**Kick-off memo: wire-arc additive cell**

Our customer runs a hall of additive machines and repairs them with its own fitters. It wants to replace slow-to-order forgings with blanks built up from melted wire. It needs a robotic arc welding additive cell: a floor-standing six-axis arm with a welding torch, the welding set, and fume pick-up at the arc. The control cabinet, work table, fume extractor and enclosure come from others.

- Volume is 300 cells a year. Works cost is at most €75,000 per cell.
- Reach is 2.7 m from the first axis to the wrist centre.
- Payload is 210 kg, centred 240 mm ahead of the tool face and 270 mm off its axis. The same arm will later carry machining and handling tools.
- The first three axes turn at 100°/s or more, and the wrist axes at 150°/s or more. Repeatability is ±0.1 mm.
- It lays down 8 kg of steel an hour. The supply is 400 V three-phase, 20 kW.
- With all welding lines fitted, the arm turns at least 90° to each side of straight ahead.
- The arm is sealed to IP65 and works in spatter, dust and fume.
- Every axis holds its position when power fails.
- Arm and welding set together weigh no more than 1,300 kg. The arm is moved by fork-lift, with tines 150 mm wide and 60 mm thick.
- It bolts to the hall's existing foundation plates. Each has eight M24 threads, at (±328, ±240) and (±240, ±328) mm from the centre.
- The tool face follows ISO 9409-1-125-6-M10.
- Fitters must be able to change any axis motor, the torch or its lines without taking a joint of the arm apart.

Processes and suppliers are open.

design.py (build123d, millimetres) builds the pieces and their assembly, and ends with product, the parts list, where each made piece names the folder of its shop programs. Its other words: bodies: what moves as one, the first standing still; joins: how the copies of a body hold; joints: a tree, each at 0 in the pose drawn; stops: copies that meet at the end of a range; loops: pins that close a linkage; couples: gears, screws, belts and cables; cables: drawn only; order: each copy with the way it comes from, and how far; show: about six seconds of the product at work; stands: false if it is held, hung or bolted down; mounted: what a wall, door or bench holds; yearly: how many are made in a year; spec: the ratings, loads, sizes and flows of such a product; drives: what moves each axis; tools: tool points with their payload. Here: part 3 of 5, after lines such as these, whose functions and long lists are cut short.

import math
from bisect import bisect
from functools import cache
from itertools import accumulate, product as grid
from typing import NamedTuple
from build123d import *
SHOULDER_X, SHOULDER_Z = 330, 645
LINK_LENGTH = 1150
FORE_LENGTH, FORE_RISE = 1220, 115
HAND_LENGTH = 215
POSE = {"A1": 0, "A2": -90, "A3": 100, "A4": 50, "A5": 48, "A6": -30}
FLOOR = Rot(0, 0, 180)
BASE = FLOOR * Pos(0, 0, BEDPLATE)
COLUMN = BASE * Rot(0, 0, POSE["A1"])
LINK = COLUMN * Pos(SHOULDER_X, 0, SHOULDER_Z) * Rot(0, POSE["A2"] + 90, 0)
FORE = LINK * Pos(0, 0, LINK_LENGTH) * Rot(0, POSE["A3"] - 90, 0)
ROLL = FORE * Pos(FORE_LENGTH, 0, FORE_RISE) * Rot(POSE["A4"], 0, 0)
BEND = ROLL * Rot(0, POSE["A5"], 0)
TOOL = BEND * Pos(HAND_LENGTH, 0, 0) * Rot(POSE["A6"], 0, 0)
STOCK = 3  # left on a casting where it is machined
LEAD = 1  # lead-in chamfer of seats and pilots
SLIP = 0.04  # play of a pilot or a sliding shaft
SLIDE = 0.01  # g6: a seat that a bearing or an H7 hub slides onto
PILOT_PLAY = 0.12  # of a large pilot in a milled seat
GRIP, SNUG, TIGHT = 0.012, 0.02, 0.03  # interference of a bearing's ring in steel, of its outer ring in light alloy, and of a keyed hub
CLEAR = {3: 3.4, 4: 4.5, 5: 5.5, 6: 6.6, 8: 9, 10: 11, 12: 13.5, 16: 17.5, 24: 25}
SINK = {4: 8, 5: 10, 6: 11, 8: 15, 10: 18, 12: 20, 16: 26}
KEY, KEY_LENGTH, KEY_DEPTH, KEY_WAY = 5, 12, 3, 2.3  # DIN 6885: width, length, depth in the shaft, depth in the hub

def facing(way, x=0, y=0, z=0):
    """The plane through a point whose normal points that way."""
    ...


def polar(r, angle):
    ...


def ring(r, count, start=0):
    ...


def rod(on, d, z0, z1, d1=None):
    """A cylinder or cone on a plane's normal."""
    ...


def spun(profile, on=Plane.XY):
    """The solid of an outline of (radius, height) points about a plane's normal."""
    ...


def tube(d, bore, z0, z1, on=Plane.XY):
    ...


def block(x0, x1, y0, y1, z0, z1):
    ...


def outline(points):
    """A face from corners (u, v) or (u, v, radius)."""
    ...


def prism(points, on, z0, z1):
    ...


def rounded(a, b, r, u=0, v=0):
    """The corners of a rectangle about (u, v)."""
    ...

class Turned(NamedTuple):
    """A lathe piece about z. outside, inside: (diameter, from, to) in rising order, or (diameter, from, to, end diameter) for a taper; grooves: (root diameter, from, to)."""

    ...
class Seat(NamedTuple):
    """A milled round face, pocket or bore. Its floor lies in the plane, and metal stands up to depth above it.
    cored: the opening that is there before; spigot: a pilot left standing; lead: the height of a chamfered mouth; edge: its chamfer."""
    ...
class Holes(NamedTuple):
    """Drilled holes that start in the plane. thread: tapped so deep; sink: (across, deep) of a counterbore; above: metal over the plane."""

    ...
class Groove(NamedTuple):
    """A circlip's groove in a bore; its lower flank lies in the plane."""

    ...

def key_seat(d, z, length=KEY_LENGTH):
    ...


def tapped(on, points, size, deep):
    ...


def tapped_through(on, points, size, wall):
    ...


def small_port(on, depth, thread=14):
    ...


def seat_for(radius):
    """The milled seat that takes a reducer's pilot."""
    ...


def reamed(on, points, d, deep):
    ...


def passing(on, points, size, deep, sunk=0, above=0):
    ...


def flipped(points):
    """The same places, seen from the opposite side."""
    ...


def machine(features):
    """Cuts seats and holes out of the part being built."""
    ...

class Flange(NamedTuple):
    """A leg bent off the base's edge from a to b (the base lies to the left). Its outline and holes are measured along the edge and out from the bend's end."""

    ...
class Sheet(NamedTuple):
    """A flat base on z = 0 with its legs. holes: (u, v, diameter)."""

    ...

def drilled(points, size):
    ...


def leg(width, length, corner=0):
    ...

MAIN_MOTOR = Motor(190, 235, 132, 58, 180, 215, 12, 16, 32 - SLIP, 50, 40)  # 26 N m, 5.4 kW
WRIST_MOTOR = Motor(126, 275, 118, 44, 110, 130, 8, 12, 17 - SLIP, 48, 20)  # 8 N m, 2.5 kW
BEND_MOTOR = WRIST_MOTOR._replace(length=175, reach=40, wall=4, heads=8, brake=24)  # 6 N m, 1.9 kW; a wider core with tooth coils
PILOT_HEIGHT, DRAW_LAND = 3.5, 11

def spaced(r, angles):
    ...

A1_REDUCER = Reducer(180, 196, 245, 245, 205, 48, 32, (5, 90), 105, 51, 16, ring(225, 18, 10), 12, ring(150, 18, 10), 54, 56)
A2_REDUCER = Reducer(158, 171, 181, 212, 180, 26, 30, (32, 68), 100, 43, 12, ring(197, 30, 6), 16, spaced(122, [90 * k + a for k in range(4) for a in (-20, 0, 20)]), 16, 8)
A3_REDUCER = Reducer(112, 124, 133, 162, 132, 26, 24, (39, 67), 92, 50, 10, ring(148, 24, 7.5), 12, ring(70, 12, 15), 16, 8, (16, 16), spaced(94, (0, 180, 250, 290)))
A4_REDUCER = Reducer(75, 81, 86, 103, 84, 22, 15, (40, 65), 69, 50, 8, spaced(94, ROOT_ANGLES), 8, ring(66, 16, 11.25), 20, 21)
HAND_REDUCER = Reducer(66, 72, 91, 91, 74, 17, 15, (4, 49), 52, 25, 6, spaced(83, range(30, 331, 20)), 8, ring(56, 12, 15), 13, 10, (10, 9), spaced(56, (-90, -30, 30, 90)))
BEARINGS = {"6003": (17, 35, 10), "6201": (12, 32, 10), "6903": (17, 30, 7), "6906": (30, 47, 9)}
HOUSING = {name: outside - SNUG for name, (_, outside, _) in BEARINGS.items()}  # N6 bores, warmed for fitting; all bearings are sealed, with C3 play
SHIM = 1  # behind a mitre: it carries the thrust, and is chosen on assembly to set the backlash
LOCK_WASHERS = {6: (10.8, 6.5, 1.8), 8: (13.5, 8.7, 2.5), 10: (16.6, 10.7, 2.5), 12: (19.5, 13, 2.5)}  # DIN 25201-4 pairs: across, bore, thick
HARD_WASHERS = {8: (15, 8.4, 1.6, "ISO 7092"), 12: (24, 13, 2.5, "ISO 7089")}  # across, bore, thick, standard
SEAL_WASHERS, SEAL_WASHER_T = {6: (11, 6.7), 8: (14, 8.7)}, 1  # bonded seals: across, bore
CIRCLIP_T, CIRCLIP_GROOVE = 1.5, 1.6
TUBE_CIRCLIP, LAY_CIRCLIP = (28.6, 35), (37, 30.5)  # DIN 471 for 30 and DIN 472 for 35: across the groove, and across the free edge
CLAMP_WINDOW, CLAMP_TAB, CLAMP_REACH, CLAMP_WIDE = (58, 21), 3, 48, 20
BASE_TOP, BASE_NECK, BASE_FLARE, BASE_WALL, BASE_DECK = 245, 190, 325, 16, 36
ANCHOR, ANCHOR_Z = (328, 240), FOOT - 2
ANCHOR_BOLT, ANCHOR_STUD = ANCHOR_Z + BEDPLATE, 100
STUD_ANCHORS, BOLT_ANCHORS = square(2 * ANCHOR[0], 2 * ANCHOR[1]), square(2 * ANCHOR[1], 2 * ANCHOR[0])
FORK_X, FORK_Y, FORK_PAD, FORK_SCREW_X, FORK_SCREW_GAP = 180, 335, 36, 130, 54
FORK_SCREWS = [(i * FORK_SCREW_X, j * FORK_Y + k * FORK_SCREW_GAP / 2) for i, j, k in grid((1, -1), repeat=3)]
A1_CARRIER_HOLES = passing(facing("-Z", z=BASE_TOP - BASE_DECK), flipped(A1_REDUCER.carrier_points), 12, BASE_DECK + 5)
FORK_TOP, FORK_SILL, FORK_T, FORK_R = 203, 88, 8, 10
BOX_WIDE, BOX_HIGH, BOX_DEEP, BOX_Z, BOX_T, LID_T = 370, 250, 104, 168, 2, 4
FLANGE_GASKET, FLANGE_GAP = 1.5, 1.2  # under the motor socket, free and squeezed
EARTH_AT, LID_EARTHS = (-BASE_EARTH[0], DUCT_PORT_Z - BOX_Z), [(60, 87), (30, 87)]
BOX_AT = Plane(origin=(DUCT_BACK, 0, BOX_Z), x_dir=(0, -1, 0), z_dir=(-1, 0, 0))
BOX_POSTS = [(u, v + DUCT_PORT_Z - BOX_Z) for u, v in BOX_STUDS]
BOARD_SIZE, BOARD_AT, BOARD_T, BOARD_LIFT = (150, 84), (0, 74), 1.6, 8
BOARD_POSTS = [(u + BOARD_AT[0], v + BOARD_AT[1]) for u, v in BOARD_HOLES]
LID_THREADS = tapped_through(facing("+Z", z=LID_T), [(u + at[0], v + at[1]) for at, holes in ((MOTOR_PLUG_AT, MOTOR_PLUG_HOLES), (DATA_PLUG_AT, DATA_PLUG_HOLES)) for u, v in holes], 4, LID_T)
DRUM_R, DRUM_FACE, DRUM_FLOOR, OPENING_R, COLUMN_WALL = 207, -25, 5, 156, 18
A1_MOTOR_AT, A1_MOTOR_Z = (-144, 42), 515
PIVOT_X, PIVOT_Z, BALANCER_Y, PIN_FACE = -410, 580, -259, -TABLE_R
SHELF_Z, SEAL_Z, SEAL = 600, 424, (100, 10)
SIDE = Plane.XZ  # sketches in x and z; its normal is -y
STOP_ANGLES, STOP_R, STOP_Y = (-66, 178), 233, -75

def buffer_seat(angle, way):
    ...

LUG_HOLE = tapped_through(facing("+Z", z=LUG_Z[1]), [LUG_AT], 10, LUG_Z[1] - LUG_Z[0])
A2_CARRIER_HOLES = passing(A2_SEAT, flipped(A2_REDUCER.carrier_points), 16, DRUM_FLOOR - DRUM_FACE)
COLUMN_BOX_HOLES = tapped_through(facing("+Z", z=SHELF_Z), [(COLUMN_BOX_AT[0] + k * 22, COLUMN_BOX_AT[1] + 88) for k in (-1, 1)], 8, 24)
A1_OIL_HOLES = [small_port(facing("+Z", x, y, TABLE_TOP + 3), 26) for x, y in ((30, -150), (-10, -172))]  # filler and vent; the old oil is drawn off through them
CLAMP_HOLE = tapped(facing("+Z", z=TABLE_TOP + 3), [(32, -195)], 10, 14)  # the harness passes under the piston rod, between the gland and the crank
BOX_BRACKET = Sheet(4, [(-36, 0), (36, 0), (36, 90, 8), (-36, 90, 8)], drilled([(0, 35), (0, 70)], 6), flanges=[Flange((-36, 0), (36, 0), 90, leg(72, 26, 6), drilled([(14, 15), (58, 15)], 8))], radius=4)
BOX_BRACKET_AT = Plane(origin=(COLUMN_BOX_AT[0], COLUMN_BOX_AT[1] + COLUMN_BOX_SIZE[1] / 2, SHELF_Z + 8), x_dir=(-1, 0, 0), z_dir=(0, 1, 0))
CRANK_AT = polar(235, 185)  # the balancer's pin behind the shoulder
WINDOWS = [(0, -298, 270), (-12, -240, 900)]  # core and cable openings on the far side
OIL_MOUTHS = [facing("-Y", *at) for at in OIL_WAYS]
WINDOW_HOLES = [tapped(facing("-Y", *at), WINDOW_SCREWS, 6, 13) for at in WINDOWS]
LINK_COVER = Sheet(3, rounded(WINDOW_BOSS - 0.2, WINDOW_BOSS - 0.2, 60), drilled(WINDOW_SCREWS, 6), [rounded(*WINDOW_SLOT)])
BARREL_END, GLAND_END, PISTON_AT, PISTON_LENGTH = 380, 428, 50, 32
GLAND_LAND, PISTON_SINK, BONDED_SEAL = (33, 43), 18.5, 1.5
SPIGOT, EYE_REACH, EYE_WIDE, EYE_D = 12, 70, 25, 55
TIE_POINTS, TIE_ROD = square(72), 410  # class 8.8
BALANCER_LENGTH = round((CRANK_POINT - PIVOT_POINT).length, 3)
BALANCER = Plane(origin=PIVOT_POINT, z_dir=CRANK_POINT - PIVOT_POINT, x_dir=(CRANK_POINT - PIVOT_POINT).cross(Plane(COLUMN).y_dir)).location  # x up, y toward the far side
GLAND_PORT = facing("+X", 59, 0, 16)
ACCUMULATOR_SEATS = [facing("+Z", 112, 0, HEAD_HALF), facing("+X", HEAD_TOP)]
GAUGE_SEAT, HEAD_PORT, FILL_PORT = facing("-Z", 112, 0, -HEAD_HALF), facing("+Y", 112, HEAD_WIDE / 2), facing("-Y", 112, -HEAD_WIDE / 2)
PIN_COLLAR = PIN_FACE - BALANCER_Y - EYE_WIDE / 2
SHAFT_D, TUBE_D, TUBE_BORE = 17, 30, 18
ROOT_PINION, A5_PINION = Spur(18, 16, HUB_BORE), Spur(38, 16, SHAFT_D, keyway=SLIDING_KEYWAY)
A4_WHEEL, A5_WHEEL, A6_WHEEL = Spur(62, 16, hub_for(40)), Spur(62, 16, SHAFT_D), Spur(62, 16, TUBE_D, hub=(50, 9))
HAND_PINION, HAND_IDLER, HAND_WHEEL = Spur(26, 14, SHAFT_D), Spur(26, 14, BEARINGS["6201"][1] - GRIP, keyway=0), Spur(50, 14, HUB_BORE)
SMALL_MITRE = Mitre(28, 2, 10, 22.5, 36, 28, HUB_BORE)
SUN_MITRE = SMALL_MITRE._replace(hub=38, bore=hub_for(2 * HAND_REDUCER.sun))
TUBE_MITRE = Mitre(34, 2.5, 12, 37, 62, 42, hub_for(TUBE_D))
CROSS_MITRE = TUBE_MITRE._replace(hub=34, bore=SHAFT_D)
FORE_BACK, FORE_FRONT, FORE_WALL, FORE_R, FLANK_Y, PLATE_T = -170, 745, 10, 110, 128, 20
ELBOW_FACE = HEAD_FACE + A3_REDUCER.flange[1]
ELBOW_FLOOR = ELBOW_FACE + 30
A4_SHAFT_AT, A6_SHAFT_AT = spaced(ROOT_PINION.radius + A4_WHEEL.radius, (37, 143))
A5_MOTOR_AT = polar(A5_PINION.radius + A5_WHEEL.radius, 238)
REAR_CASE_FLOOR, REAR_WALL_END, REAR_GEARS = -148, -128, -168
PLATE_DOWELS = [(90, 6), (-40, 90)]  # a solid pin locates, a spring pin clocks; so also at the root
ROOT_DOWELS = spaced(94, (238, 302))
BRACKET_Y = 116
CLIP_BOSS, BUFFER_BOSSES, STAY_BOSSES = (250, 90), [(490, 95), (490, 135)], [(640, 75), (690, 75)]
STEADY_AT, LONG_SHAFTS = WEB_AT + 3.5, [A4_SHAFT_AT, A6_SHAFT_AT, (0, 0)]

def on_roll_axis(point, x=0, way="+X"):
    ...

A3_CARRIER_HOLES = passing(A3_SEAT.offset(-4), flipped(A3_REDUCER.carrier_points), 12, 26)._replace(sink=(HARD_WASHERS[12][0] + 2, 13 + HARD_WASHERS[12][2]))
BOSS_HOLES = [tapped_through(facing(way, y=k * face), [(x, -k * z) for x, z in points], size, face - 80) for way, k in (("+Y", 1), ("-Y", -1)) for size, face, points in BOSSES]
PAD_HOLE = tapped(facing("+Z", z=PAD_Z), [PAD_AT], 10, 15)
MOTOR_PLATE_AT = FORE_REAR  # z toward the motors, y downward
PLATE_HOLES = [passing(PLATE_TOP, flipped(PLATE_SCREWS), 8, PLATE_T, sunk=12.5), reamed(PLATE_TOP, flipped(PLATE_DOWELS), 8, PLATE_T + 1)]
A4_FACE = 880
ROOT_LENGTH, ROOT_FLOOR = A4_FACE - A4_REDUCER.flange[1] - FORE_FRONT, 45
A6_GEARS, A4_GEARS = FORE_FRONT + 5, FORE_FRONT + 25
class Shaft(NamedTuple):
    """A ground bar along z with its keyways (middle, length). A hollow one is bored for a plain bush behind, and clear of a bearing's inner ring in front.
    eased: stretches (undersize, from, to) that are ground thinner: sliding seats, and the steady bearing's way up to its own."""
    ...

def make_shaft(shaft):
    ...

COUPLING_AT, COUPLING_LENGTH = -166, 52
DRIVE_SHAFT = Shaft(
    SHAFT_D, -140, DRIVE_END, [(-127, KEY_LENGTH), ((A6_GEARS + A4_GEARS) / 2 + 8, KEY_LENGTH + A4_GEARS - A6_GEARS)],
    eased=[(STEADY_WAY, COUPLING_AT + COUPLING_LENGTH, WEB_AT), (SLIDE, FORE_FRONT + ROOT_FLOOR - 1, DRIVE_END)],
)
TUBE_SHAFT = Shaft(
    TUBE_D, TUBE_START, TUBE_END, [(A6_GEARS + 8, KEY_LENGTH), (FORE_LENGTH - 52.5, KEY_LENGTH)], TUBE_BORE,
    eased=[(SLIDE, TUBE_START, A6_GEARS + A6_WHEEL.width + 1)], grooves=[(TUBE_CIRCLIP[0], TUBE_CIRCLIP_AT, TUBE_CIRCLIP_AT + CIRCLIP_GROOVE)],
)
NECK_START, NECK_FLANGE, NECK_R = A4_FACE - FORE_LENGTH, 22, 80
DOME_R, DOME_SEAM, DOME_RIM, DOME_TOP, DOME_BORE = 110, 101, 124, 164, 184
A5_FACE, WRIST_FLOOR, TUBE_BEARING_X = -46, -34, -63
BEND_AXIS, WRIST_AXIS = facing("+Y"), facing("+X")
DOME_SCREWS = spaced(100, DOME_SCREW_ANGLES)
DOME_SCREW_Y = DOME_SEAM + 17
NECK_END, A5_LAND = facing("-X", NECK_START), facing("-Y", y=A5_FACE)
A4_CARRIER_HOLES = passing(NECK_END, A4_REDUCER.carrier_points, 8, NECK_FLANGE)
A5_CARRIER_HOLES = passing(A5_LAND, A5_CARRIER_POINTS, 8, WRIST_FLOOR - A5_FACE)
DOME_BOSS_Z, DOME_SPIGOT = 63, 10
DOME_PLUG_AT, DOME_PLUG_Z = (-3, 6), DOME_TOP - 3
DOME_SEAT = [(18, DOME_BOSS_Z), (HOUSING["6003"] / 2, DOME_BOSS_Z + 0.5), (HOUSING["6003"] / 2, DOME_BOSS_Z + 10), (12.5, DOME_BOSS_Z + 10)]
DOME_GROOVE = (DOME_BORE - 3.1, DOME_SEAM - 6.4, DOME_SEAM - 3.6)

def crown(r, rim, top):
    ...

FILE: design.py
@cache
def dome_casting(stock=STOCK):
    spigot, low, boss = (DOME_BORE - PILOT_PLAY) / 2 + stock, DOME_SEAM - DOME_SPIGOT - stock, DOME_BOSS_Z - stock
    seat = [(0, boss)] if stock else [(0, boss + 18.5), (12.5, boss + 14), *DOME_SEAT[::-1]]
    lip = [(spigot - 0.5, low)] if stock else [(spigot - LEAD, low), (spigot, low + LEAD)]
    under = [(0, DOME_TOP), *seat, (25 - stock * 0.03, boss), (27.5, DOME_TOP - 17), (34, DOME_TOP - 12), (60, DOME_TOP - 21), (80, DOME_TOP - 35), (83, low), *lip, (spigot, DOME_SEAM - stock), (DOME_R, DOME_SEAM - stock), (DOME_R, DOME_SEAM), (DOME_R - 0.6, DOME_RIM)]
    face = Face(Wire([crown(DOME_R - 0.6, DOME_RIM, DOME_TOP), *Wire.make_polygon([(r, 0, z) for r, z in dict.fromkeys(under)], close=False).edges()]))
    pockets = [rod(facing("+Z", u * out, v * out), d, DOME_SCREW_Y, DOME_TOP, d + 3) for u, v in DOME_SCREWS for out, d in ((1, 15), (1.07, 16))]
    return Solid.revolve(face, 360, Axis.Z).cut(*pockets, rod(facing("+Z", *DOME_PLUG_AT), 20, DOME_PLUG_Z, DOME_TOP + 5, 22))


DOME_OUTLET = Holes(facing("+Y", DOME_PLUG_AT[0], 26, DOME_BOSS_Z + 21), [(0, 0)], 6, 26 - DOME_PLUG_AT[1])  # from the filler to the gears, past the sealed bearing
DOME_HOLES = [passing(facing("+Z", z=DOME_SCREW_Y), DOME_SCREWS, 6, DOME_SCREW_Y - DOME_SEAM), small_port(facing("+Z", *DOME_PLUG_AT, DOME_PLUG_Z), DOME_PLUG_Z - DOME_BOSS_Z - 12), DOME_OUTLET]


def make_dome():
    with BuildPart() as part:
        add(dome_casting(0))
        add(tube(DOME_BORE + 1, *DOME_GROOVE), mode=Mode.SUBTRACT)
        machine(DOME_HOLES)
    return part.part


SWING_FACE = A5_FACE - HAND_REDUCER.flange[1]
IDLER_Y = -HAND_WHEEL.radius - HAND_IDLER.radius
LAY_Y = IDLER_Y - HAND_IDLER.radius - HAND_PINION.radius
HAND_BACK, HAND_FLOOR, HAND_FRONT, HAND_GEARS, COVER_T, KEEL = 113, 120, 138, 122, 10, 43
BELLY = LAY_Y - SMALL_MITRE.back - SHIM
LAY_BEARINGS = (50, HAND_FLOOR - 15)
LAY_CIRCLIP_AT = LAY_BEARINGS[1] + BEARINGS["6003"][2]  # it takes the lay mitre's thrust
A6_FACE = HAND_FRONT + COVER_T + HAND_REDUCER.flange[1]
A6_CASE_POINTS = [(-u, v) for u, v in HAND_REDUCER.case_points]  # on the plane that faces +x
KEEL_SCREWS = [(LAY_Y + u, v) for u, v in spaced(36.5, (70, 140, 220, 290))]
KEEL_DOWEL = (LAY_Y - 36.5, 0)
SWING_CARTRIDGES = [Plane(origin=(129, *polar(HAND_REDUCER.rim, a)), z_dir=(0, *polar(1, a))) for a in (0, -20)]


def keel_outline(r):
    waist = math.sqrt(r * r - KEEL * KEEL)
    arcs = [Edge.make_three_point_arc((-waist, KEEL), (r, 0), (-waist, -KEEL)), Edge.make_three_point_arc((LAY_Y, -KEEL), (LAY_Y - KEEL, 0), (LAY_Y, KEEL))]
    return Face(Wire([*arcs, Edge.make_line((-waist, -KEEL), (LAY_Y, -KEEL)), Edge.make_line((LAY_Y, KEEL), (-waist, KEEL))]))


@cache
def swing_casting():
    r, lay = HAND_REDUCER.rim, facing("+X", y=LAY_Y)
    hub = outline([(0, SWING_FACE + STOCK), (r, SWING_FACE + STOCK), (r, SWING_FACE - 20, 8), (60, BELLY + 10, 30), (34, BELLY - 18, 12), (0, BELLY - 18)])
    with BuildPart() as part:
        add(Solid.revolve(hub, 360, Axis.Y))
        add(spun([(0, HAND_BACK), (r - 11, HAND_BACK), (r, HAND_FLOOR), (r, HAND_FRONT + STOCK), (0, HAND_FRONT + STOCK)], WRIST_AXIS))
        add([rod(lay, 2 * KEEL, 20, HAND_FRONT + STOCK), prism([(20, LAY_Y), (HAND_FRONT + STOCK, LAY_Y), (HAND_FRONT + STOCK, -30), (HAND_BACK, -30), (HAND_BACK, -44), (97, -56), (97, SWING_FACE), (20, SWING_FACE)], Plane.XY, -KEEL, KEEL)])
        add([rod(BEND_AXIS, 96, BELLY, SWING_FACE + 10), rod(BEND_AXIS, 2 * r + 4, SWING_FACE + STOCK, -60), rod(lay, 28, 30, 150)], mode=Mode.SUBTRACT)
    return part.part


SWING_TOP, HAND_FACE = BEND_AXIS.offset(SWING_FACE), WRIST_AXIS.offset(HAND_FRONT)
SWING_SEATS = [
    Seat(SWING_TOP, 2 * HAND_REDUCER.rim + 4, STOCK, cored=96),
    Seat(SWING_TOP.offset(-4), seat_for(HAND_REDUCER.spigot), 4, cored=96, fit=True),
    Seat(BEND_AXIS.offset(BELLY - 12), 25, 12),
    Seat(BEND_AXIS.offset(BELLY - 10), HOUSING["6003"], 10, cored=25, fit=True),
    Seat(HAND_FACE, 2 * HAND_REDUCER.rim + 6, STOCK),
    Seat(facing("+X", HAND_FRONT, LAY_Y + 16), 132, STOCK),
    *[Seat(facing("+X", HAND_FLOOR, y), 2 * gear.radius + 8, HAND_FRONT - HAND_FLOOR) for y, gear in ((0, HAND_WHEEL), (IDLER_Y, HAND_IDLER), (LAY_Y, HAND_PINION))],
    Seat(facing("+X", LAY_BEARINGS[0], LAY_Y), HOUSING["6003"], HAND_FLOOR - LAY_BEARINGS[0], cored=28, lead=HAND_FLOOR - LAY_BEARINGS[0], fit=True),
    Groove(facing("+X", LAY_CIRCLIP_AT, LAY_Y), LAY_CIRCLIP[0], CIRCLIP_GROOVE),
]
SWING_HOLES = [
    tapped(SWING_TOP, flipped(HAND_REDUCER.case_points), 6, 13),
    tapped(HAND_FACE, A6_CASE_POINTS, 6, 13),
    tapped(HAND_FACE, KEEL_SCREWS, 6, 12),
    reamed(HAND_FACE, [KEEL_DOWEL], 6, 9),
    reamed(WRIST_AXIS.offset(HAND_FLOOR), [(IDLER_Y, 0)], 12, 16),
    *[tapped(on, [(0, 0)], 10, 15) for on in SWING_CARTRIDGES],
]


def make_swing_housing():
    with BuildPart() as part:
        add(swing_casting())
        machine(SWING_SEATS + SWING_HOLES)
    return part.part


COVER_TOP = facing("+Z", z=COVER_T)
COVER_SEAT = Seat(COVER_TOP.offset(-4), seat_for(HAND_REDUCER.spigot), 4, cored=24, lead=4, fit=True)
COVER_HOLES = [passing(COVER_TOP, A6_CASE_POINTS + KEEL_SCREWS, 6, COVER_T), reamed(COVER_TOP, [KEEL_DOWEL], 6, COVER_T + 1), reamed(COVER_TOP, [(IDLER_Y, 0)], 12, COVER_T + 1)]


def cover_outline():
    return keel_outline(HAND_REDUCER.rim).cut(Face(Wire.make_circle(12))).face()


def make_gear_cover():
    with BuildPart() as part:
        extrude(cover_outline(), COVER_T, dir=(0, 0, 1))
        machine([*COVER_HOLES, COVER_SEAT])
    return part.part


CROSS_SHAFT = Shaft(SHAFT_D, BELLY - 10, DOME_BOSS_Z + 10, [(LAY_Y - 29.5, KEY_LENGTH), (50, KEY_LENGTH)], eased=[(SLIDE, CROSS_MITRE.front - 1, DOME_BOSS_Z + 10)])
# The lay shaft slides into its mitre, which nothing can back inside the housing; a shim and a sleeve take the thrust to the bearing
LAY_SLEEVE = LAY_BEARINGS[0] - SMALL_MITRE.back - SHIM
LAY_SHAFT = Turned([(SHAFT_D - SLIP, SMALL_MITRE.front, LAY_BEARINGS[0] - 1), (SHAFT_D + GRIP, LAY_BEARINGS[0] - 1, LAY_BEARINGS[0] + 10), (22, LAY_BEARINGS[0] + 10, LAY_BEARINGS[1]), (SHAFT_D + GRIP, LAY_BEARINGS[1], LAY_CIRCLIP_AT + 1), (SHAFT_D - SLIDE, LAY_CIRCLIP_AT + 1, HAND_GEARS + 14)])
LAY_KEYS = (29.5, HAND_GEARS + 7)


def make_cross_shaft():
    return make_shaft(CROSS_SHAFT)


def make_lay_shaft():
    with BuildPart() as part:
        add(LAY_SHAFT.solid())
        machine([key_seat(SHAFT_D, z) for z in LAY_KEYS])
    return part.part


# The flange to ISO 9409-1-125-6-M10; its face is z = 0.
FLANGE_T = HAND_LENGTH - A6_FACE
TOOL_POINTS, TOOL_DOWEL, TOOL_RIM, TOOL_RECESS = ring(62.5, 6, 30), (62.5, 0), 160, 80
TOOL_FLANGE = Turned([(TOOL_RIM, -FLANGE_T - 2, 0)], [(2 * HAND_REDUCER.carrier, -FLANGE_T - 2, -FLANGE_T), (40, -FLANGE_T, -8), (TOOL_RECESS, -8, 0)])
FLANGE_HOLES = [passing(Plane.XY, HAND_REDUCER.carrier_points, 8, FLANGE_T, sunk=9), tapped_through(Plane.XY, TOOL_POINTS, 10, FLANGE_T + 2), reamed(Plane.XY, [TOOL_DOWEL], 10, 11)]


def make_tool_flange():
    with BuildPart() as part:
        add(TOOL_FLANGE.solid())
        machine(FLANGE_HOLES)
    return part.part


# ---------------------------------------------------------------- torch and its mount
FLANGE = TOOL * WRIST_AXIS.location  # z out of the flange, x along the tool's y, y along its z
DISC_T, TORCH_PLATE_T, SENSOR_NOSE = 24, 5, 84
SENSOR_POINTS, NOSE_POINTS = ring(46, 4, 0), [(20, -16), (20, 16)]
ADAPTER_DISC = Turned([(TOOL_RECESS - 2 * SLIP, -6, 0), (172, 0, DISC_T)], [(30, -6, DISC_T)], edge=1)  # the spigot is e8, which leaves the dowel its room
DISC_TOP = facing("+Z", z=DISC_T)
DISC_THREADS = tapped_through(DISC_TOP, SENSOR_POINTS, 6, DISC_T)
DISC_HOLES = [passing(DISC_TOP, TOOL_POINTS, 10, DISC_T, sunk=11), reamed(DISC_TOP, [TOOL_DOWEL], 10, DISC_T + 1)]
NOZZLE_D, NOZZLE_TILT, NOZZLE_AT, CLIP_WALL, CLIP_BOSS_HIGH = 70, 17, (150, -40), 3, 12  # at: along the tool axis, and its z
NOZZLE_WALL_Y = -112
TORCH_PLATE = Sheet(
    TORCH_PLATE_T,
    [(58, 62, 6), (8, 72, 10), (-56, 44, 20), (NOZZLE_WALL_Y + 6, -10), (NOZZLE_WALL_Y + 6, -70), (-70, -72, 10), (58, -76, 6)],
    drilled(SENSOR_POINTS, 6),
    flanges=[Flange((NOZZLE_WALL_Y + 6, -10), (NOZZLE_WALL_Y + 6, -70), 90, leg(60, NOZZLE_AT[0] - DISC_T - TORCH_PLATE_T - 6 + 20, 12), drilled([(-10 - NOZZLE_AT[1], NOZZLE_AT[0] - DISC_T - TORCH_PLATE_T - 6)], 10))],
    radius=6,
)
HOLDER_T, HOLDER_R, TORCH_SKEW = 6, 8, 28
HOLDER_EDGE, HOLDER_SCREWS = 0, [(10, 34), (40, 34)]
TORCH_HOLDER = Sheet(HOLDER_T, [(HOLDER_EDGE, 72), (HOLDER_EDGE, 22), (6, 10, 6), (6, -30, 8), (42, -30, 8), (42, 40, 20), (14, 72, 6)], drilled(NOSE_POINTS, 6), flanges=[Flange((HOLDER_EDGE, 72), (HOLDER_EDGE, 22), 90 - TORCH_SKEW, leg(50, 52, 8), drilled(HOLDER_SCREWS, 6))], radius=HOLDER_R)
HOLDER = FLANGE * Pos(0, 0, SENSOR_NOSE)
DRIVE_HALF, DRIVE_MOUNT = 22, (8, 40)  # the bend's end lies so far behind the drive's origin, and the leg's edge so far below the wire
HOLDER_LEG = TORCH_HOLDER.leg_face(0)
TORCH = HOLDER * Plane(origin=HOLDER_LEG.origin, x_dir=HOLDER_LEG.y_dir, z_dir=(0, 1, 0)).location * Pos(DRIVE_MOUNT[0], DRIVE_HALF, DRIVE_MOUNT[1])
DRIVE_THREADS = tapped(facing("-Y", y=-DRIVE_HALF), [(v - DRIVE_MOUNT[0], -u - DRIVE_MOUNT[1]) for u, v in HOLDER_SCREWS], 6, 12)
NECK_STRAIGHT, NECK_BEND, NECK_ANGLE, NECK_TAIL, GAS_NOZZLE = 160, 95, 33, 24, 76
NECK_TIP = Pos(NECK_STRAIGHT, 0, -NECK_BEND) * Rot(0, NECK_ANGLE, 0) * Pos(NECK_TAIL, 0, NECK_BEND) * WRIST_AXIS.location


def make_adapter_disc():
    with BuildPart() as part:
        add(ADAPTER_DISC.solid())
        machine([DISC_THREADS, *DISC_HOLES])
    return part.part


def make_torch_plate():
    with BuildPart() as part:
        add(TORCH_PLATE.solid())
    return part.part


def make_torch_holder():
    with BuildPart() as part:
        add(TORCH_HOLDER.solid())
    return part.part


SENSOR_HIGH = SENSOR_NOSE - DISC_T - TORCH_PLATE_T
SENSOR_THREADS = tapped(facing("+Z", z=SENSOR_HIGH), NOSE_POINTS, 6, 11)


def make_collision_sensor():
    with BuildPart() as part:
        add(spun([(0, 0), (53, 0), (53, 8), (39, 8), (39, 30), (35, 33), (35, 37), (39, 40), (39, SENSOR_HIGH - 3), (36, SENSOR_HIGH), (0, SENSOR_HIGH)]))
        machine([passing(facing("+Z", z=8), SENSOR_POINTS, 6, 8), SENSOR_THREADS])
    return part.part


def make_torch_drive():
    """The push-pull drive: motor, finned gear case and the socket of the hose package. The wire runs along x."""
    with BuildPart() as part:
        add(prism([(2, 14), (2, -84, 8), (40, -90, 6), (40, -26), (96, -26), (100, 14)], SIDE, -DRIVE_HALF, DRIVE_HALF))
        add([spun([(0, 0), (22, 0), (25, 3), (25, 98), (22, 102), (0, 102)], facing("+X", 0, 13, 18)), rod(WRIST_AXIS, 24, 96, 112)])
        add([rod(facing("+X", z=6), 36, -22, 4), prism([polar(21 - k % 2, 15 * k) for k in range(24)], facing("+X", z=6), -48, -24), rod(facing("+X", z=6), 30, -26, -20)])
        add([block(-1, 32, DRIVE_HALF - 6, DRIVE_HALF + 1, z, z + 3.5) for z in range(-80, -24, 8)], mode=Mode.SUBTRACT)
        add(rod(WRIST_AXIS, 3, -50, 113), mode=Mode.SUBTRACT)
        machine([DRIVE_THREADS])
    return part.part


def make_roller_cover():
    shape = [(40, -26), (88, -26, 6), (84, -50, 10), (96, -64, 14), (88, -82, 14), (40, -86)]
    return prism(shape, SIDE, -DRIVE_HALF - 2, DRIVE_HALF - 6).cut(block(39, 78, -12, 20, -76, -32))


def make_neck_nut():
    return prism([polar(24 - 2.5 * (k % 4 > 1), 7.5 * k) for k in range(48)], WRIST_AXIS, 108, 130).cut(rod(WRIST_AXIS, 24, 107, 131))


def make_torch_neck():
    end = Plane(NECK_TIP)
    bend = Edge.make_tangent_arc((NECK_STRAIGHT, 0, 0), (1, 0, 0), end.origin - end.z_dir * NECK_TAIL)
    path = Wire([Edge.make_line((112, 0, 0), bend @ 0), bend, Edge.make_line(bend @ 1, end.origin + end.z_dir * 40)])
    body = Solid.sweep(WRIST_AXIS.offset(112) * Face(Wire.make_circle(9), [Wire.make_circle(2)]), path)
    return body.fuse(tube(24, 17, 112, 134, WRIST_AXIS), tube(22, 17, 134, 152, WRIST_AXIS))


def make_gas_nozzle():
    return spun([(9, 0), (11, 0), (12, 3), (12, 16), (11, 17), (11, 34), (12.5, 35), (12.5, GAS_NOZZLE - 1), (11.5, GAS_NOZZLE), (9, GAS_NOZZLE)])


def make_contact_tip():
    return spun([(0.9, 40), (6, 40), (6, 50), (4, 52), (4, GAS_NOZZLE - 6), (2.5, GAS_NOZZLE - 1), (0.9, GAS_NOZZLE - 1)])  # for 1.6 mm wire


# ---------------------------------------------------------------- fume extraction
HOSE_D, HOSE_PITCH, NOZZLE_WALL, NOZZLE_BACK, NOZZLE_LENGTH, NOZZLE_MITRE, NOZZLE_TURN = 86, 27, 1.5, -30, 116, 45, 55
NOZZLE = TOOL * Pos(NOZZLE_AT[0], NOZZLE_WALL_Y + CLIP_BOSS_HIGH + CLIP_WALL + NOZZLE_D / 2, NOZZLE_AT[1]) * Rot(0, -NOZZLE_TILT, 0) * WRIST_AXIS.location
STAY_END, STAY_EYE, STAY_T = (850, 73), (869, 73), 8
HOSE_STAY = Sheet(STAY_T, [(STAY_BOSSES[0][0] - 20, 57, 8), (STAY_EYE[0] + 12, 55, 14), (STAY_EYE[0] + 12, 91, 14), (STAY_BOSSES[0][0] - 20, 93, 8)], [*drilled(STAY_BOSSES, 8), *drilled([STAY_END], 10), (*STAY_EYE, 8)])
CLIP_ROD, CLIP_POST, POST_D = 120, 80, 25  # the rod is stretched through a tube, which takes the bending


def make_fume_nozzle():
    """A tube cut off at a slant toward the arc."""
    slant = Plane(origin=(0, 0, NOZZLE_LENGTH), z_dir=(0, *polar(1, 90 - NOZZLE_MITRE)))
    with BuildPart() as part:
        add(tube(NOZZLE_D, NOZZLE_D - 2 * NOZZLE_WALL, NOZZLE_BACK, 2 * NOZZLE_LENGTH))
        split(bisect_by=slant, keep=Keep.BOTTOM)
    return part.part


def make_hose_stay():
    with BuildPart() as part:
        add(HOSE_STAY.solid())
    return part.part


def make_clip_post():
    with BuildPart() as part:
        with BuildSketch():
            Circle(POST_D / 2)
            Circle(CLEAR[10] / 2, mode=Mode.SUBTRACT)
        extrude(amount=CLIP_POST)
    return part.part


def make_hose_band():
    """A worm-drive band, with the cuff of the hose that it holds on the nozzle."""
    r = HOSE_D / 2 - 2
    return tube(2 * r, NOZZLE_D, -6, 6).fuse(block(-9, 9, -r - 7, 2 - r, -6, 6), rod(facing("+X", y=-r - 3.5), 7, 9, 15))


def make_pipe_clip(d):
    """A two-screw clip about z, with its M10 boss toward -x."""
    r = d / 2 + CLIP_WALL
    with BuildPart() as part:
        add([rod(Plane.XY, 2 * r, -11, 11), block(-4, 4, -r - 16, r + 16, -11, 11), rod(facing("-X"), 17, 0, r + CLIP_BOSS_HIGH)])
        add([rod(facing("+X", y=k * (r + 8)), size, z0, z1) for k in (-1, 1) for size, z0, z1 in ((6, -12, 0), (12, 0, 9))])
        add([rod(Plane.XY, d, -12, 12), rod(facing("-X"), 10, r - 1, r + 20)], mode=Mode.SUBTRACT)
    return part.part


def clip_thread(d):
    r = d / 2 + CLIP_WALL
    return [{"male": False, "d": 10, "pitch": 1.5, "from": [-r - CLIP_BOSS_HIGH, 0, 0], "to": [1 - r, 0, 0]}]


# ---------------------------------------------------------------- wire buffer
BUFFER_Y, BUFFER_SINK = (BRACKET_Y + STAY_T, BRACKET_Y + STAY_T + 40), 8
BUFFER_SHAPE = [(712, 398, 26), (430, 376, 70), (364, 308, 40), (398, 92, 20), (462, 98, 20), (450, 226, 60), (486, 306, 80), (590, 338, 120), (712, 346, 24)]
BUFFER_WINDOW = [(496, 330, 5), (430, 326, 10), (438, 262, 5), (458, 304, 40)]
BUFFER_SCREWS = [(428, 122), (412, 205)]
BUFFER_PLATE = Sheet(STAY_T, [(404, 78, 10), (510, 78, 10), (510, 150, 14), (446, 170, 20), (436, 226, 10), (388, 226, 10)], drilled(BUFFER_BOSSES, 8))
BUFFER_THREADS = tapped_through(facing("+Z", z=STAY_T), BUFFER_SCREWS, 8, STAY_T)


def make_buffer_plate():
    with BuildPart() as part:
        add(BUFFER_PLATE.solid())
        machine([BUFFER_THREADS])
    return part.part


def make_wire_buffer():
    """The housing in which the wire's slack swings; z = 0 is its near face."""
    deep = BUFFER_Y[1] - BUFFER_Y[0]
    shape = outline(BUFFER_SHAPE)
    inner = lambda by: Face(shape.outer_wire().offset_2d(-by))
    with BuildPart() as part:
        extrude(shape, deep, dir=(0, 0, 1))
        fillet(part.faces().sort_by(Axis.Z)[0].edges(), 4)
        extrude(inner(10), 2, dir=(0, 0, 1), mode=Mode.SUBTRACT)
        add(Solid.extrude(inner(5).moved(Pos(0, 0, 8)), (0, 0, deep - 12)), mode=Mode.SUBTRACT)
        add([rod(facing("+Z", u, v), 30, 0.5, deep) for u, v in (*BUFFER_SCREWS, (668, 371))])
        add([prism(BUFFER_WINDOW, Plane.XY, -1, deep + 1), rod(facing("+Z", 668, 371), 16, -1, 6), rod(facing("+X", 0, 372, 20), 9.2, 690, 720), rod(facing("+Y", 408, 0, 20), 9.2, 80, 108)], mode=Mode.SUBTRACT)
        add([rod(facing("+Z", u, v), d, -1, z) for u, v in BUFFER_SCREWS for d, z in ((SINK[8], BUFFER_SINK), (CLEAR[8], deep + 1))], mode=Mode.SUBTRACT)
    return part.part


# ---------------------------------------------------------------- welding set on its trolley; z = 0 under each case, its front at y = 0
SET_AT = FLOOR * Pos(-600, -435, 0)
TROLLEY_HIGH, COOLER_HIGH, SOURCE_HIGH, FEEDER_HIGH = 150, 230, 465, 445
COOLER_AT, SOURCE_AT, FEEDER_AT = (SET_AT * Pos(0, 0, z) for z in accumulate((TROLLEY_HIGH, COOLER_HIGH, SOURCE_HIGH)))
SET_WIDE, SET_LONG, FEEDER_WIDE, FEEDER_LONG = 280, 625, 215, 600
HANDLE_FOOT = (50, 84, -460, -340)
TRACK, AXLES = 360, (-60, 60 - SET_LONG)


def make_trolley():
    """A platform on four wheels, whose track keeps the stack with a full spool upright to 15 degrees."""
    wheels = [rod(facing("+X", x, y, 60), 120, -16, 16) for x, y in grid((-TRACK / 2, TRACK / 2), AXLES)]
    axles = [part for y in AXLES for part in (rod(facing("+X", 0, y, 60), 20, -TRACK / 2, TRACK / 2), *[block(x - 6, x + 6, y - 20, y + 20, 46, 112) for x in (-120, 120)])]
    return prism(rounded(SET_WIDE + 20, SET_LONG + 20, 30, 0, -SET_LONG / 2), Plane.XY, 110, TROLLEY_HIGH).cut(block(-90, 90, 25 - SET_LONG, -25, 100, TROLLEY_HIGH - 4)).fuse(*wheels, *axles)


def make_case(high):
    """The red sheet case of the cooler or the power source."""
    with BuildPart() as part:
        add(prism(rounded(SET_WIDE, high, 14, 0, high / 2), SIDE, 30, SET_LONG))
        add(block(6 - SET_WIDE / 2, SET_WIDE / 2 - 6, 6 - SET_LONG, -29, 6, high - 6), mode=Mode.SUBTRACT)
    return part.part


def make_case_front(high):
    """Its black front with louvres and sockets."""
    with BuildPart() as part:
        add(prism(rounded(SET_WIDE, high, 14, 0, high / 2), SIDE, 0, 30))
        add([block(-105, 105, -8, 1, z, z + 9) for z in range(30, int(high * 0.45), 20)], mode=Mode.SUBTRACT)
        add([rod(facing("+Y", x, 0, high * 0.62), 36, 0, 14) for x in (-80, 0, 80)])
    return part.part


def make_feeder_frame():
    with BuildPart() as part:
        add(prism(rounded(FEEDER_WIDE, FEEDER_LONG, 20, 0, -FEEDER_LONG / 2), Plane.XY, 0, FEEDER_HIGH))
        fillet(part.faces().sort_by(Axis.Z)[-1].edges(), 12)
        add([block(-200, 200, 22 - FEEDER_LONG, -22, 40, FEEDER_HIGH - 18), block(20 - FEEDER_WIDE / 2, FEEDER_WIDE / 2 - 20, -40, 1, 95, FEEDER_HIGH - 26), block(*HANDLE_FOOT, 100, FEEDER_HIGH + 1)], mode=Mode.SUBTRACT)
    return part.part


def make_feeder_cover():
    """The black doors, the front with its knobs and socket, and the handle."""
    half = FEEDER_WIDE / 2
    with BuildPart() as part:
        add([block(4 - half, half - 4, 22 - FEEDER_LONG, -22, 40, FEEDER_HIGH - 18), block(20 - half, half - 20, -23, -10, 95, FEEDER_HIGH - 26)])
        add(block(8 - half, half - 8, 26 - FEEDER_LONG, -26, 44, FEEDER_HIGH - 22), mode=Mode.SUBTRACT)
        add([rod(facing("+Y", -30, 0, 190), 56, -10, 30), block(-82, 2, -10, -6, 250, FEEDER_HIGH - 36), *[rod(facing("+Y", -40, 0, z), 42, -6, 10, 34) for z in (290, 362)]])
        add([prism([(-300, 0), (-345, 22), (-372, 22), (-372, 66, 12), (-420, 56, 12), (-480, 0)], facing("+X", z=FEEDER_HIGH), 40, 94), block(*HANDLE_FOOT, FEEDER_HIGH - 19, FEEDER_HIGH)])
    return part.part


# ---------------------------------------------------------------- where the pieces stand
OVER = Rot(180, 0, 0)


def lifted(frame, z, turn=0):
    return frame * Pos(0, 0, z) * Rot(0, 0, turn)


def meshed(frame, teeth, mate, mate_teeth):
    """A gear's frame, turned so that its gaps take the teeth of its mate."""
    towards = lambda a, b: math.degrees(math.atan2(*reversed(tuple((a.inverse() * b * Pos(0, 0, 30)).position)[:2])))
    return lifted(frame, 0, towards(frame, mate) + (towards(mate, frame) * mate_teeth / 360 % 1 - 0.5) * 360 / teeth)


def along_forearm(point=(0, 0), turn=0):
    return lifted(FORE * on_roll_axis(point).location, 0, turn)


SHOULDER_AT, ELBOW_AT = COLUMN * Pos(SHOULDER_X, 0, SHOULDER_Z), LINK * Pos(0, 0, LINK_LENGTH)
A2_GEAR, A3_GEAR, A5_GEAR = (facing("-Y", y=y).location for y in (DRUM_FACE, ELBOW_FACE, A5_FACE))
CARRIERS = [lifted(BASE, BASE_TOP), SHOULDER_AT * A2_GEAR, FORE * A3_GEAR, ROLL * NECK_END.location, ROLL * A5_GEAR, TOOL * facing("-X", -FLANGE_T).location]
CASES = [lifted(COLUMN, BASE_TOP), LINK * A2_GEAR, ELBOW_AT * A3_GEAR, FORE * facing("-X", A4_FACE, 0, FORE_RISE).location, BEND * A5_GEAR, lifted(BEND * facing("-X", A6_FACE).location, 0, 180)]
REDUCERS = [A1_REDUCER, A2_REDUCER, A3_REDUCER, A4_REDUCER, HAND_REDUCER, HAND_REDUCER]

# The wrist's trains. Every shaft's frame has its keys on +x.
A4_INPUT, CORE = along_forearm(), along_forearm(turn=POSE["A4"])
A4_DRIVE = meshed(along_forearm(A4_SHAFT_AT), ROOT_PINION.teeth, A4_INPUT, A4_WHEEL.teeth)
A5_DRIVE = meshed(along_forearm(A5_MOTOR_AT), A5_PINION.teeth, CORE, A5_WHEEL.teeth)
A6_DRIVE = meshed(along_forearm(A6_SHAFT_AT), ROOT_PINION.teeth, CORE, A6_WHEEL.teeth)
CORE_APEX = lifted(CORE, FORE_LENGTH) * OVER
SUN = meshed(ROLL * facing("-Y").location, SUN_MITRE.teeth, CORE_APEX, SMALL_MITRE.teeth)
CROSS = meshed(ROLL * BEND_AXIS.location, CROSS_MITRE.teeth, CORE_APEX, TUBE_MITRE.teeth)
CROSS_APEX = lifted(CROSS, LAY_Y) * OVER
LAY = meshed(BEND * facing("+X", y=LAY_Y).location, SMALL_MITRE.teeth, CROSS_APEX, SMALL_MITRE.teeth)
IDLER = meshed(BEND * facing("+X", y=IDLER_Y).location, HAND_IDLER.teeth, LAY, HAND_PINION.teeth)
A6_INPUT = meshed(BEND * WRIST_AXIS.location, HAND_WHEEL.teeth, IDLER, HAND_IDLER.teeth)

MOTOR_FACE = FORE_BACK - PLATE_T
MOTOR_KINDS = [MAIN_MOTOR] * 3 + [WRIST_MOTOR, BEND_MOTOR, WRIST_MOTOR]
MOTORS = [
    lifted(COLUMN * facing("-Z", *A1_MOTOR_AT, A1_MOTOR_Z).location, 0, 90),
    lifted(SHOULDER_AT * facing("-Y", y=DRUM_FLOOR).location, 0, 180),
    lifted(FORE * facing("-Y", y=ELBOW_FLOOR).location, 0, -90),
    *[lifted(along_forearm(at), MOTOR_FACE, turn) for at, turn in ((A4_SHAFT_AT, -90), (A5_MOTOR_AT, 0), (A6_SHAFT_AT, -90))],
]
ROTORS = [*MOTORS[:3], *[lifted(drive, MOTOR_FACE) for drive in (A4_DRIVE, A5_DRIVE, A6_DRIVE)]]
PINS = [COLUMN * facing("-Y", PIVOT_X, PIN_FACE, PIVOT_Z).location, LINK * facing("-Y", CRANK_AT[0], PIN_FACE, CRANK_AT[1]).location]
EYES = [BALANCER, lifted(BALANCER, BALANCER_LENGTH)]
JUNCTION, ROOT, PLATE, DOME = BASE * BOX_AT.location, lifted(A4_INPUT, FORE_FRONT), FORE * MOTOR_PLATE_AT.location, ROLL * BEND_AXIS.location
GEAR_COVER, LID = BEND * HAND_FACE.location, lifted(JUNCTION, BOX_DEEP)
BUFFER, BRACKETS = (FORE * SIDE.offset(-y).location for y in BUFFER_Y[::-1])
HOSE_CLIP_Y = (FLANK_Y + CLIP_POST + 8.4 + CLIP_BOSS_HIGH + CLIP_WALL + HOSE_D / 2, BUFFER_Y[0] + CLIP_BOSS_HIGH + CLIP_WALL + HOSE_D / 2)
HARNESS_CLAMPS = [COLUMN * CLAMP_HOLE.places()[0], FORE * facing("+Y", CLIP_BOSS[0], -FLANK_Y - CLAMP_TAB, CLIP_BOSS[1]).location]  # the forearm's lies toward the flank, clear of the link arm
HOSE_CLIPS = [FORE * Pos(x, y, z) * Rot(0, tilt, 0) * WRIST_AXIS.location for (x, z), y, tilt in zip((CLIP_BOSS, STAY_END), HOSE_CLIP_Y, (-8, -14))]


def on_sheet(frame, points, z):
    return [frame * Pos(u, v, z) for u, v, *_ in points]


def heads(frame, holes, wall=0):
    """Where the screws stand in a pattern of holes; with wall, on its far side."""
    return [frame * (at * Pos(0, 0, -wall) * OVER if wall else at) for at in holes.places()]


def case_heads(k):
    return [at * OVER for at in on_sheet(CASES[k], REDUCERS[k].case_points, REDUCERS[k].head)]


def motor_heads(*axes):
    return [at * OVER for k in axes for at in on_sheet(MOTORS[k], MOTOR_KINDS[k].holes, -MOTOR_KINDS[k].flange)]


def keyed(frame, d, z):
    return frame * Pos(d / 2 - KEY_DEPTH, 0, z)


WASHERS = {  # they lock the screws whose grip is short, and bite through the paint at the earth points: body, thread, places
    "Fork lock washer": ("base", 12, on_sheet(BASE, FORK_SCREWS, FORK_PAD + FORK_T)),
    "Earth lock washer": ("base", 8, on_sheet(JUNCTION, [EARTH_AT], BOX_T)),
    "Lid lock washer": ("base", 8, [at * OVER for at in on_sheet(LID, LID_EARTHS, 0)]),
    "Bracket lock washer": ("column", 8, on_sheet(COLUMN, COLUMN_BOX_HOLES.points, SHELF_Z + BOX_BRACKET.thickness)),
    "Box lock washer": ("column", 6, on_sheet(COLUMN * BOX_BRACKET_AT.location, BOX_BRACKET.holes, BOX_BRACKET.thickness)),
    "Cover lock washer": ("link", 6, [lifted(at, LINK_COVER.thickness) for holes in WINDOW_HOLES for at in heads(LINK, holes)[1:]]),
    "Link lock washer": ("link", 6, [lifted(heads(LINK, holes)[0], LINK_COVER.thickness) for holes in WINDOW_HOLES]),
    "Column lock washer": ("column", 10, [lifted(HARNESS_CLAMPS[0], CLAMP_TAB)]),
    "Forearm lock washer": ("forearm", 10, [HARNESS_CLAMPS[1] * OVER]),
    "Nozzle lock washer": ("tool", 10, [NOZZLE * facing("-X", -NOZZLE_D / 2 - CLIP_WALL - CLIP_BOSS_HIGH - TORCH_PLATE_T).location]),
}
CARRIER_WASHERS = {  # they keep the heads of the class 12.9 screws from sinking into the light alloy: body, thread, places
    "A3 carrier washer": ("forearm", 12, heads(FORE, A3_CARRIER_HOLES)),
    "A4 carrier washer": ("wrist", 8, heads(ROLL, A4_CARRIER_HOLES, NECK_FLANGE)),
    "A5 carrier washer": ("wrist", 8, heads(ROLL, A5_CARRIER_HOLES, WRIST_FLOOR - A5_FACE)),
}


def on_washers(name):
    _, d, places = (WASHERS | CARRIER_WASHERS)[name]
    return [lifted(at, (LOCK_WASHERS if name in WASHERS else HARD_WASHERS)[d][2]) for at in places]


SCREWS = {  # ISO 4762, class 12.9 on the reducers and 10.9 elsewhere, all set with threadlocker: body, thread, length, places
    "A1 carrier screw": ("base", 12, 60, heads(BASE, A1_CARRIER_HOLES)),
    "Lid screw": ("base", 6, 12, on_sheet(LID, BOX_POSTS, LID_T + SEAL_WASHER_T)),
    "Socket screw": ("base", 4, 10, on_sheet(LID, LID_THREADS.points[:4], LID_T + FLANGE_GAP + 4) + on_sheet(LID, LID_THREADS.points[4:], LID_T + 4)),
    "Board screw": ("base", 3, 6, on_sheet(JUNCTION, BOARD_POSTS, BOARD_LIFT + BOARD_T)),
    "Earth screw": ("base", 8, 16, on_washers("Earth lock washer")),
    "Lid earth screw": ("base", 8, 16, on_sheet(LID, LID_EARTHS, LID_T + SEAL_WASHER_T)),
    "A1 case screw": ("column", 16, 65, case_heads(0)),
    "A1 motor screw": ("column", 12, 35, motor_heads(0)),
    "A2 carrier screw": ("column", 16, 55, heads(COLUMN, A2_CARRIER_HOLES)),
    "A2 motor screw": ("column", 12, 30, motor_heads(1)),
    "Bracket screw": ("column", 8, 20, on_washers("Bracket lock washer")),
    "Column clamp screw": ("column", 10, 16, on_washers("Column lock washer")),
    "Box screw": ("column", 6, 16, on_washers("Box lock washer")),
    **{f"A{k + 1} draw screw": (f"A{k + 1} rotor", 10, 30, [lifted(ROTORS[k], MAIN_MOTOR.reach + DRAW_LAND)]) for k in range(3)},
    "Pivot screw": ("column", 12, 25, [lifted(PINS[0], PIN_COLLAR + EYE_WIDE + 4)]),
    "Piston screw": ("piston", 16, 40, [lifted(BALANCER, PISTON_AT + PISTON_SINK - BONDED_SEAL) * OVER]),
    "Crank screw": ("link", 12, 25, [lifted(PINS[1], PIN_COLLAR + EYE_WIDE + 4)]),
    "A2 case screw": ("link", 12, 40, case_heads(1)),
    "A3 case screw": ("link", 10, 35, case_heads(2)),
    "Cover screw": ("link", 6, 16, on_washers("Cover lock washer")),
    "Link earth screw": ("link", 6, 16, on_washers("Link lock washer")),
    "A3 carrier screw": ("forearm", 12, 35, on_washers("A3 carrier washer")),
    "A3 motor screw": ("forearm", 12, 30, motor_heads(2)),
    "A4 case screw": ("forearm", 8, 100, case_heads(3)),
    "Plate screw": ("forearm", 8, 20, heads(PLATE, PLATE_HOLES[0])),
    "Wrist motor screw": ("forearm", 8, 30, motor_heads(3, 5)),
    "Bend motor screw": ("forearm", 8, 30, motor_heads(4)),
    "Stay screw": ("forearm", 8, 25, [at * OVER for at in on_sheet(BRACKETS, BUFFER_BOSSES + STAY_BOSSES, 0)]),
    "Blanking screw": ("forearm", 8, 12, heads(FORE, BOSS_HOLES[3])),  # they seal the unused bosses of the far flank
    "Buffer screw": ("forearm", 8, 40, [at * OVER for at in on_sheet(BUFFER, BUFFER_SCREWS, BUFFER_SINK)]),
    "Clip screw": ("forearm", 10, 20, on_sheet(BRACKETS, [STAY_END], HOSE_STAY.thickness)),
    "Forearm clamp screw": ("forearm", 10, 30, on_washers("Forearm lock washer")),
    "A4 carrier screw": ("wrist", 8, 35, on_washers("A4 carrier washer")),
    "A5 carrier screw": ("wrist", 8, 25, on_washers("A5 carrier washer")),
    "Dome screw": ("wrist", 6, 30, heads(DOME, DOME_HOLES[0])),
    "A5 case screw": ("swing", 6, 35, case_heads(4)),
    "A6 case screw": ("swing", 6, 45, case_heads(5)),
    "Keel screw": ("swing", 6, 20, on_sheet(GEAR_COVER, KEEL_SCREWS, COVER_T)),
    "Flange screw": ("tool", 8, 20, heads(FLANGE, FLANGE_HOLES[0])),
    "Disc screw": ("tool", 10, 30, heads(FLANGE, DISC_HOLES[0])),
    "Sensor screw": ("tool", 6, 30, on_sheet(FLANGE, SENSOR_POINTS, DISC_T + TORCH_PLATE_T + 8)),
    "Holder screw": ("tool", 6, 16, on_sheet(HOLDER, NOSE_POINTS, HOLDER_T)),
    "Torch screw": ("tool", 6, 16, [lifted(at, HOLDER_T) for at in heads(TORCH, DRIVE_THREADS)]),
    "Nozzle screw": ("tool", 10, 20, on_washers("Nozzle lock washer")),
}
BEARING_PLACES = {
    "6003": [
        lifted(A4_DRIVE, FORE_FRONT + ROOT_FLOOR),
        lifted(A6_DRIVE, FORE_FRONT + ROOT_FLOOR),
        lifted(CORE, REAR_CASE_FLOOR),
        lifted(CROSS, DOME_BOSS_Z),
        lifted(CROSS, BELLY - 10),
        *[lifted(LAY, z) for z in LAY_BEARINGS],
    ],
    "6903": [*[lifted(frame, STEADY_AT) for frame in (A4_DRIVE, A6_DRIVE, CORE)], lifted(CORE, TUBE_SHAFT.end)],
    "6906": [lifted(CORE, A4_FACE), lifted(CORE, FORE_LENGTH + TUBE_BEARING_X - 9)],
    "6201": [lifted(IDLER, HAND_GEARS + 2)],
}
PLACES = {
    **{name: places for name, (*_, places) in (SCREWS | WASHERS | CARRIER_WASHERS).items()},
    **{f"Bearing {kind} {ring}": places for kind, places in BEARING_PLACES.items() for ring in ("inner", "outer")},
    "Fork frame": [BASE * Plane(origin=(i * FORK_X, j * FORK_Y, 0), x_dir=(0, -i, 0), z_dir=(-i, 0, 0)).location for i, j in grid((1, -1), repeat=2)],
    "Fork bolt": on_washers("Fork lock washer"),
    "Anchor stud": on_sheet(BASE, STUD_ANCHORS, ANCHOR_Z + ANCHOR_STUD - ANCHOR_BOLT),
    "Anchor nut": on_sheet(BASE, STUD_ANCHORS, ANCHOR_Z),
    "Anchor bolt": on_sheet(BASE, BOLT_ANCHORS, ANCHOR_Z),
    "Lid post": on_sheet(JUNCTION, BOX_POSTS, BOX_T),
    "Standoff": on_sheet(JUNCTION, BOARD_POSTS, 0),
    "Stop buffer": [COLUMN * buffer_seat(a, way).location for a, way in zip(STOP_ANGLES, (-1, 1))],
    "Mastering cartridge": [*heads(COLUMN, LUG_HOLE), *heads(FORE, PAD_HOLE), *[BEND * on.location for on in SWING_CARTRIDGES]],
    "Oil plug": [*[LINK * on.offset(-8).location for on in OIL_MOUTHS], *heads(DOME, DOME_HOLES[1]), *[at for hole in A1_OIL_HOLES for at in heads(COLUMN, hole)]],
    "Link cover": [LINK * facing("-Y", *at).location for at in WINDOWS],
    "Slot grommet": [lifted(LINK * facing("-Y", *at).location, LINK_COVER.thickness) for at in WINDOWS],
    "Earth nut": on_washers("Lid lock washer"),
    "Lid seal washer": on_sheet(LID, BOX_POSTS, LID_T),
    "Earth seal washer": on_sheet(LID, LID_EARTHS, LID_T),
    "Elbow dowel": on_sheet(CARRIERS[2], A3_REDUCER.dowel_points, -16),
    "Wrist dowel": on_sheet(CARRIERS[4], HAND_REDUCER.dowel_points, -7),
    "Pivot pin": PINS,
    "Pin washer": [lifted(pin, PIN_COLLAR + EYE_WIDE) for pin in PINS],
    "Eye ball": EYES,
    "Eye race": EYES,
    "Tie rod": on_sheet(BALANCER, TIE_POINTS, GLAND_END + 13),
    "Tie nut": on_sheet(BALANCER, TIE_POINTS, GLAND_END),
    "Accumulator": [BALANCER * on.location for on in ACCUMULATOR_SEATS],
    "Hose nipple": [BALANCER * HEAD_PORT.location, lifted(BALANCER, BARREL_END) * GLAND_PORT.location],
    "Root dowel": on_sheet(ROOT, ROOT_DOWELS[:1], -10),
    "Plate dowel": on_sheet(PLATE, flipped(PLATE_DOWELS[:1]), -10),
    "Clocking pin": on_sheet(ROOT, ROOT_DOWELS[1:], -10) + on_sheet(PLATE, flipped(PLATE_DOWELS[1:]), -10),
    "Drive shaft": [A4_DRIVE, A6_DRIVE],
    "Coupling": [lifted(drive, COUPLING_AT) for drive in (A4_DRIVE, A6_DRIVE)],
    "Root pinion": [lifted(A4_DRIVE, A4_GEARS), lifted(A6_DRIVE, A6_GEARS)],
    "Long key": [keyed(drive, SHAFT_D, DRIVE_SHAFT.keys[1][0]) for drive in (A4_DRIVE, A6_DRIVE)],
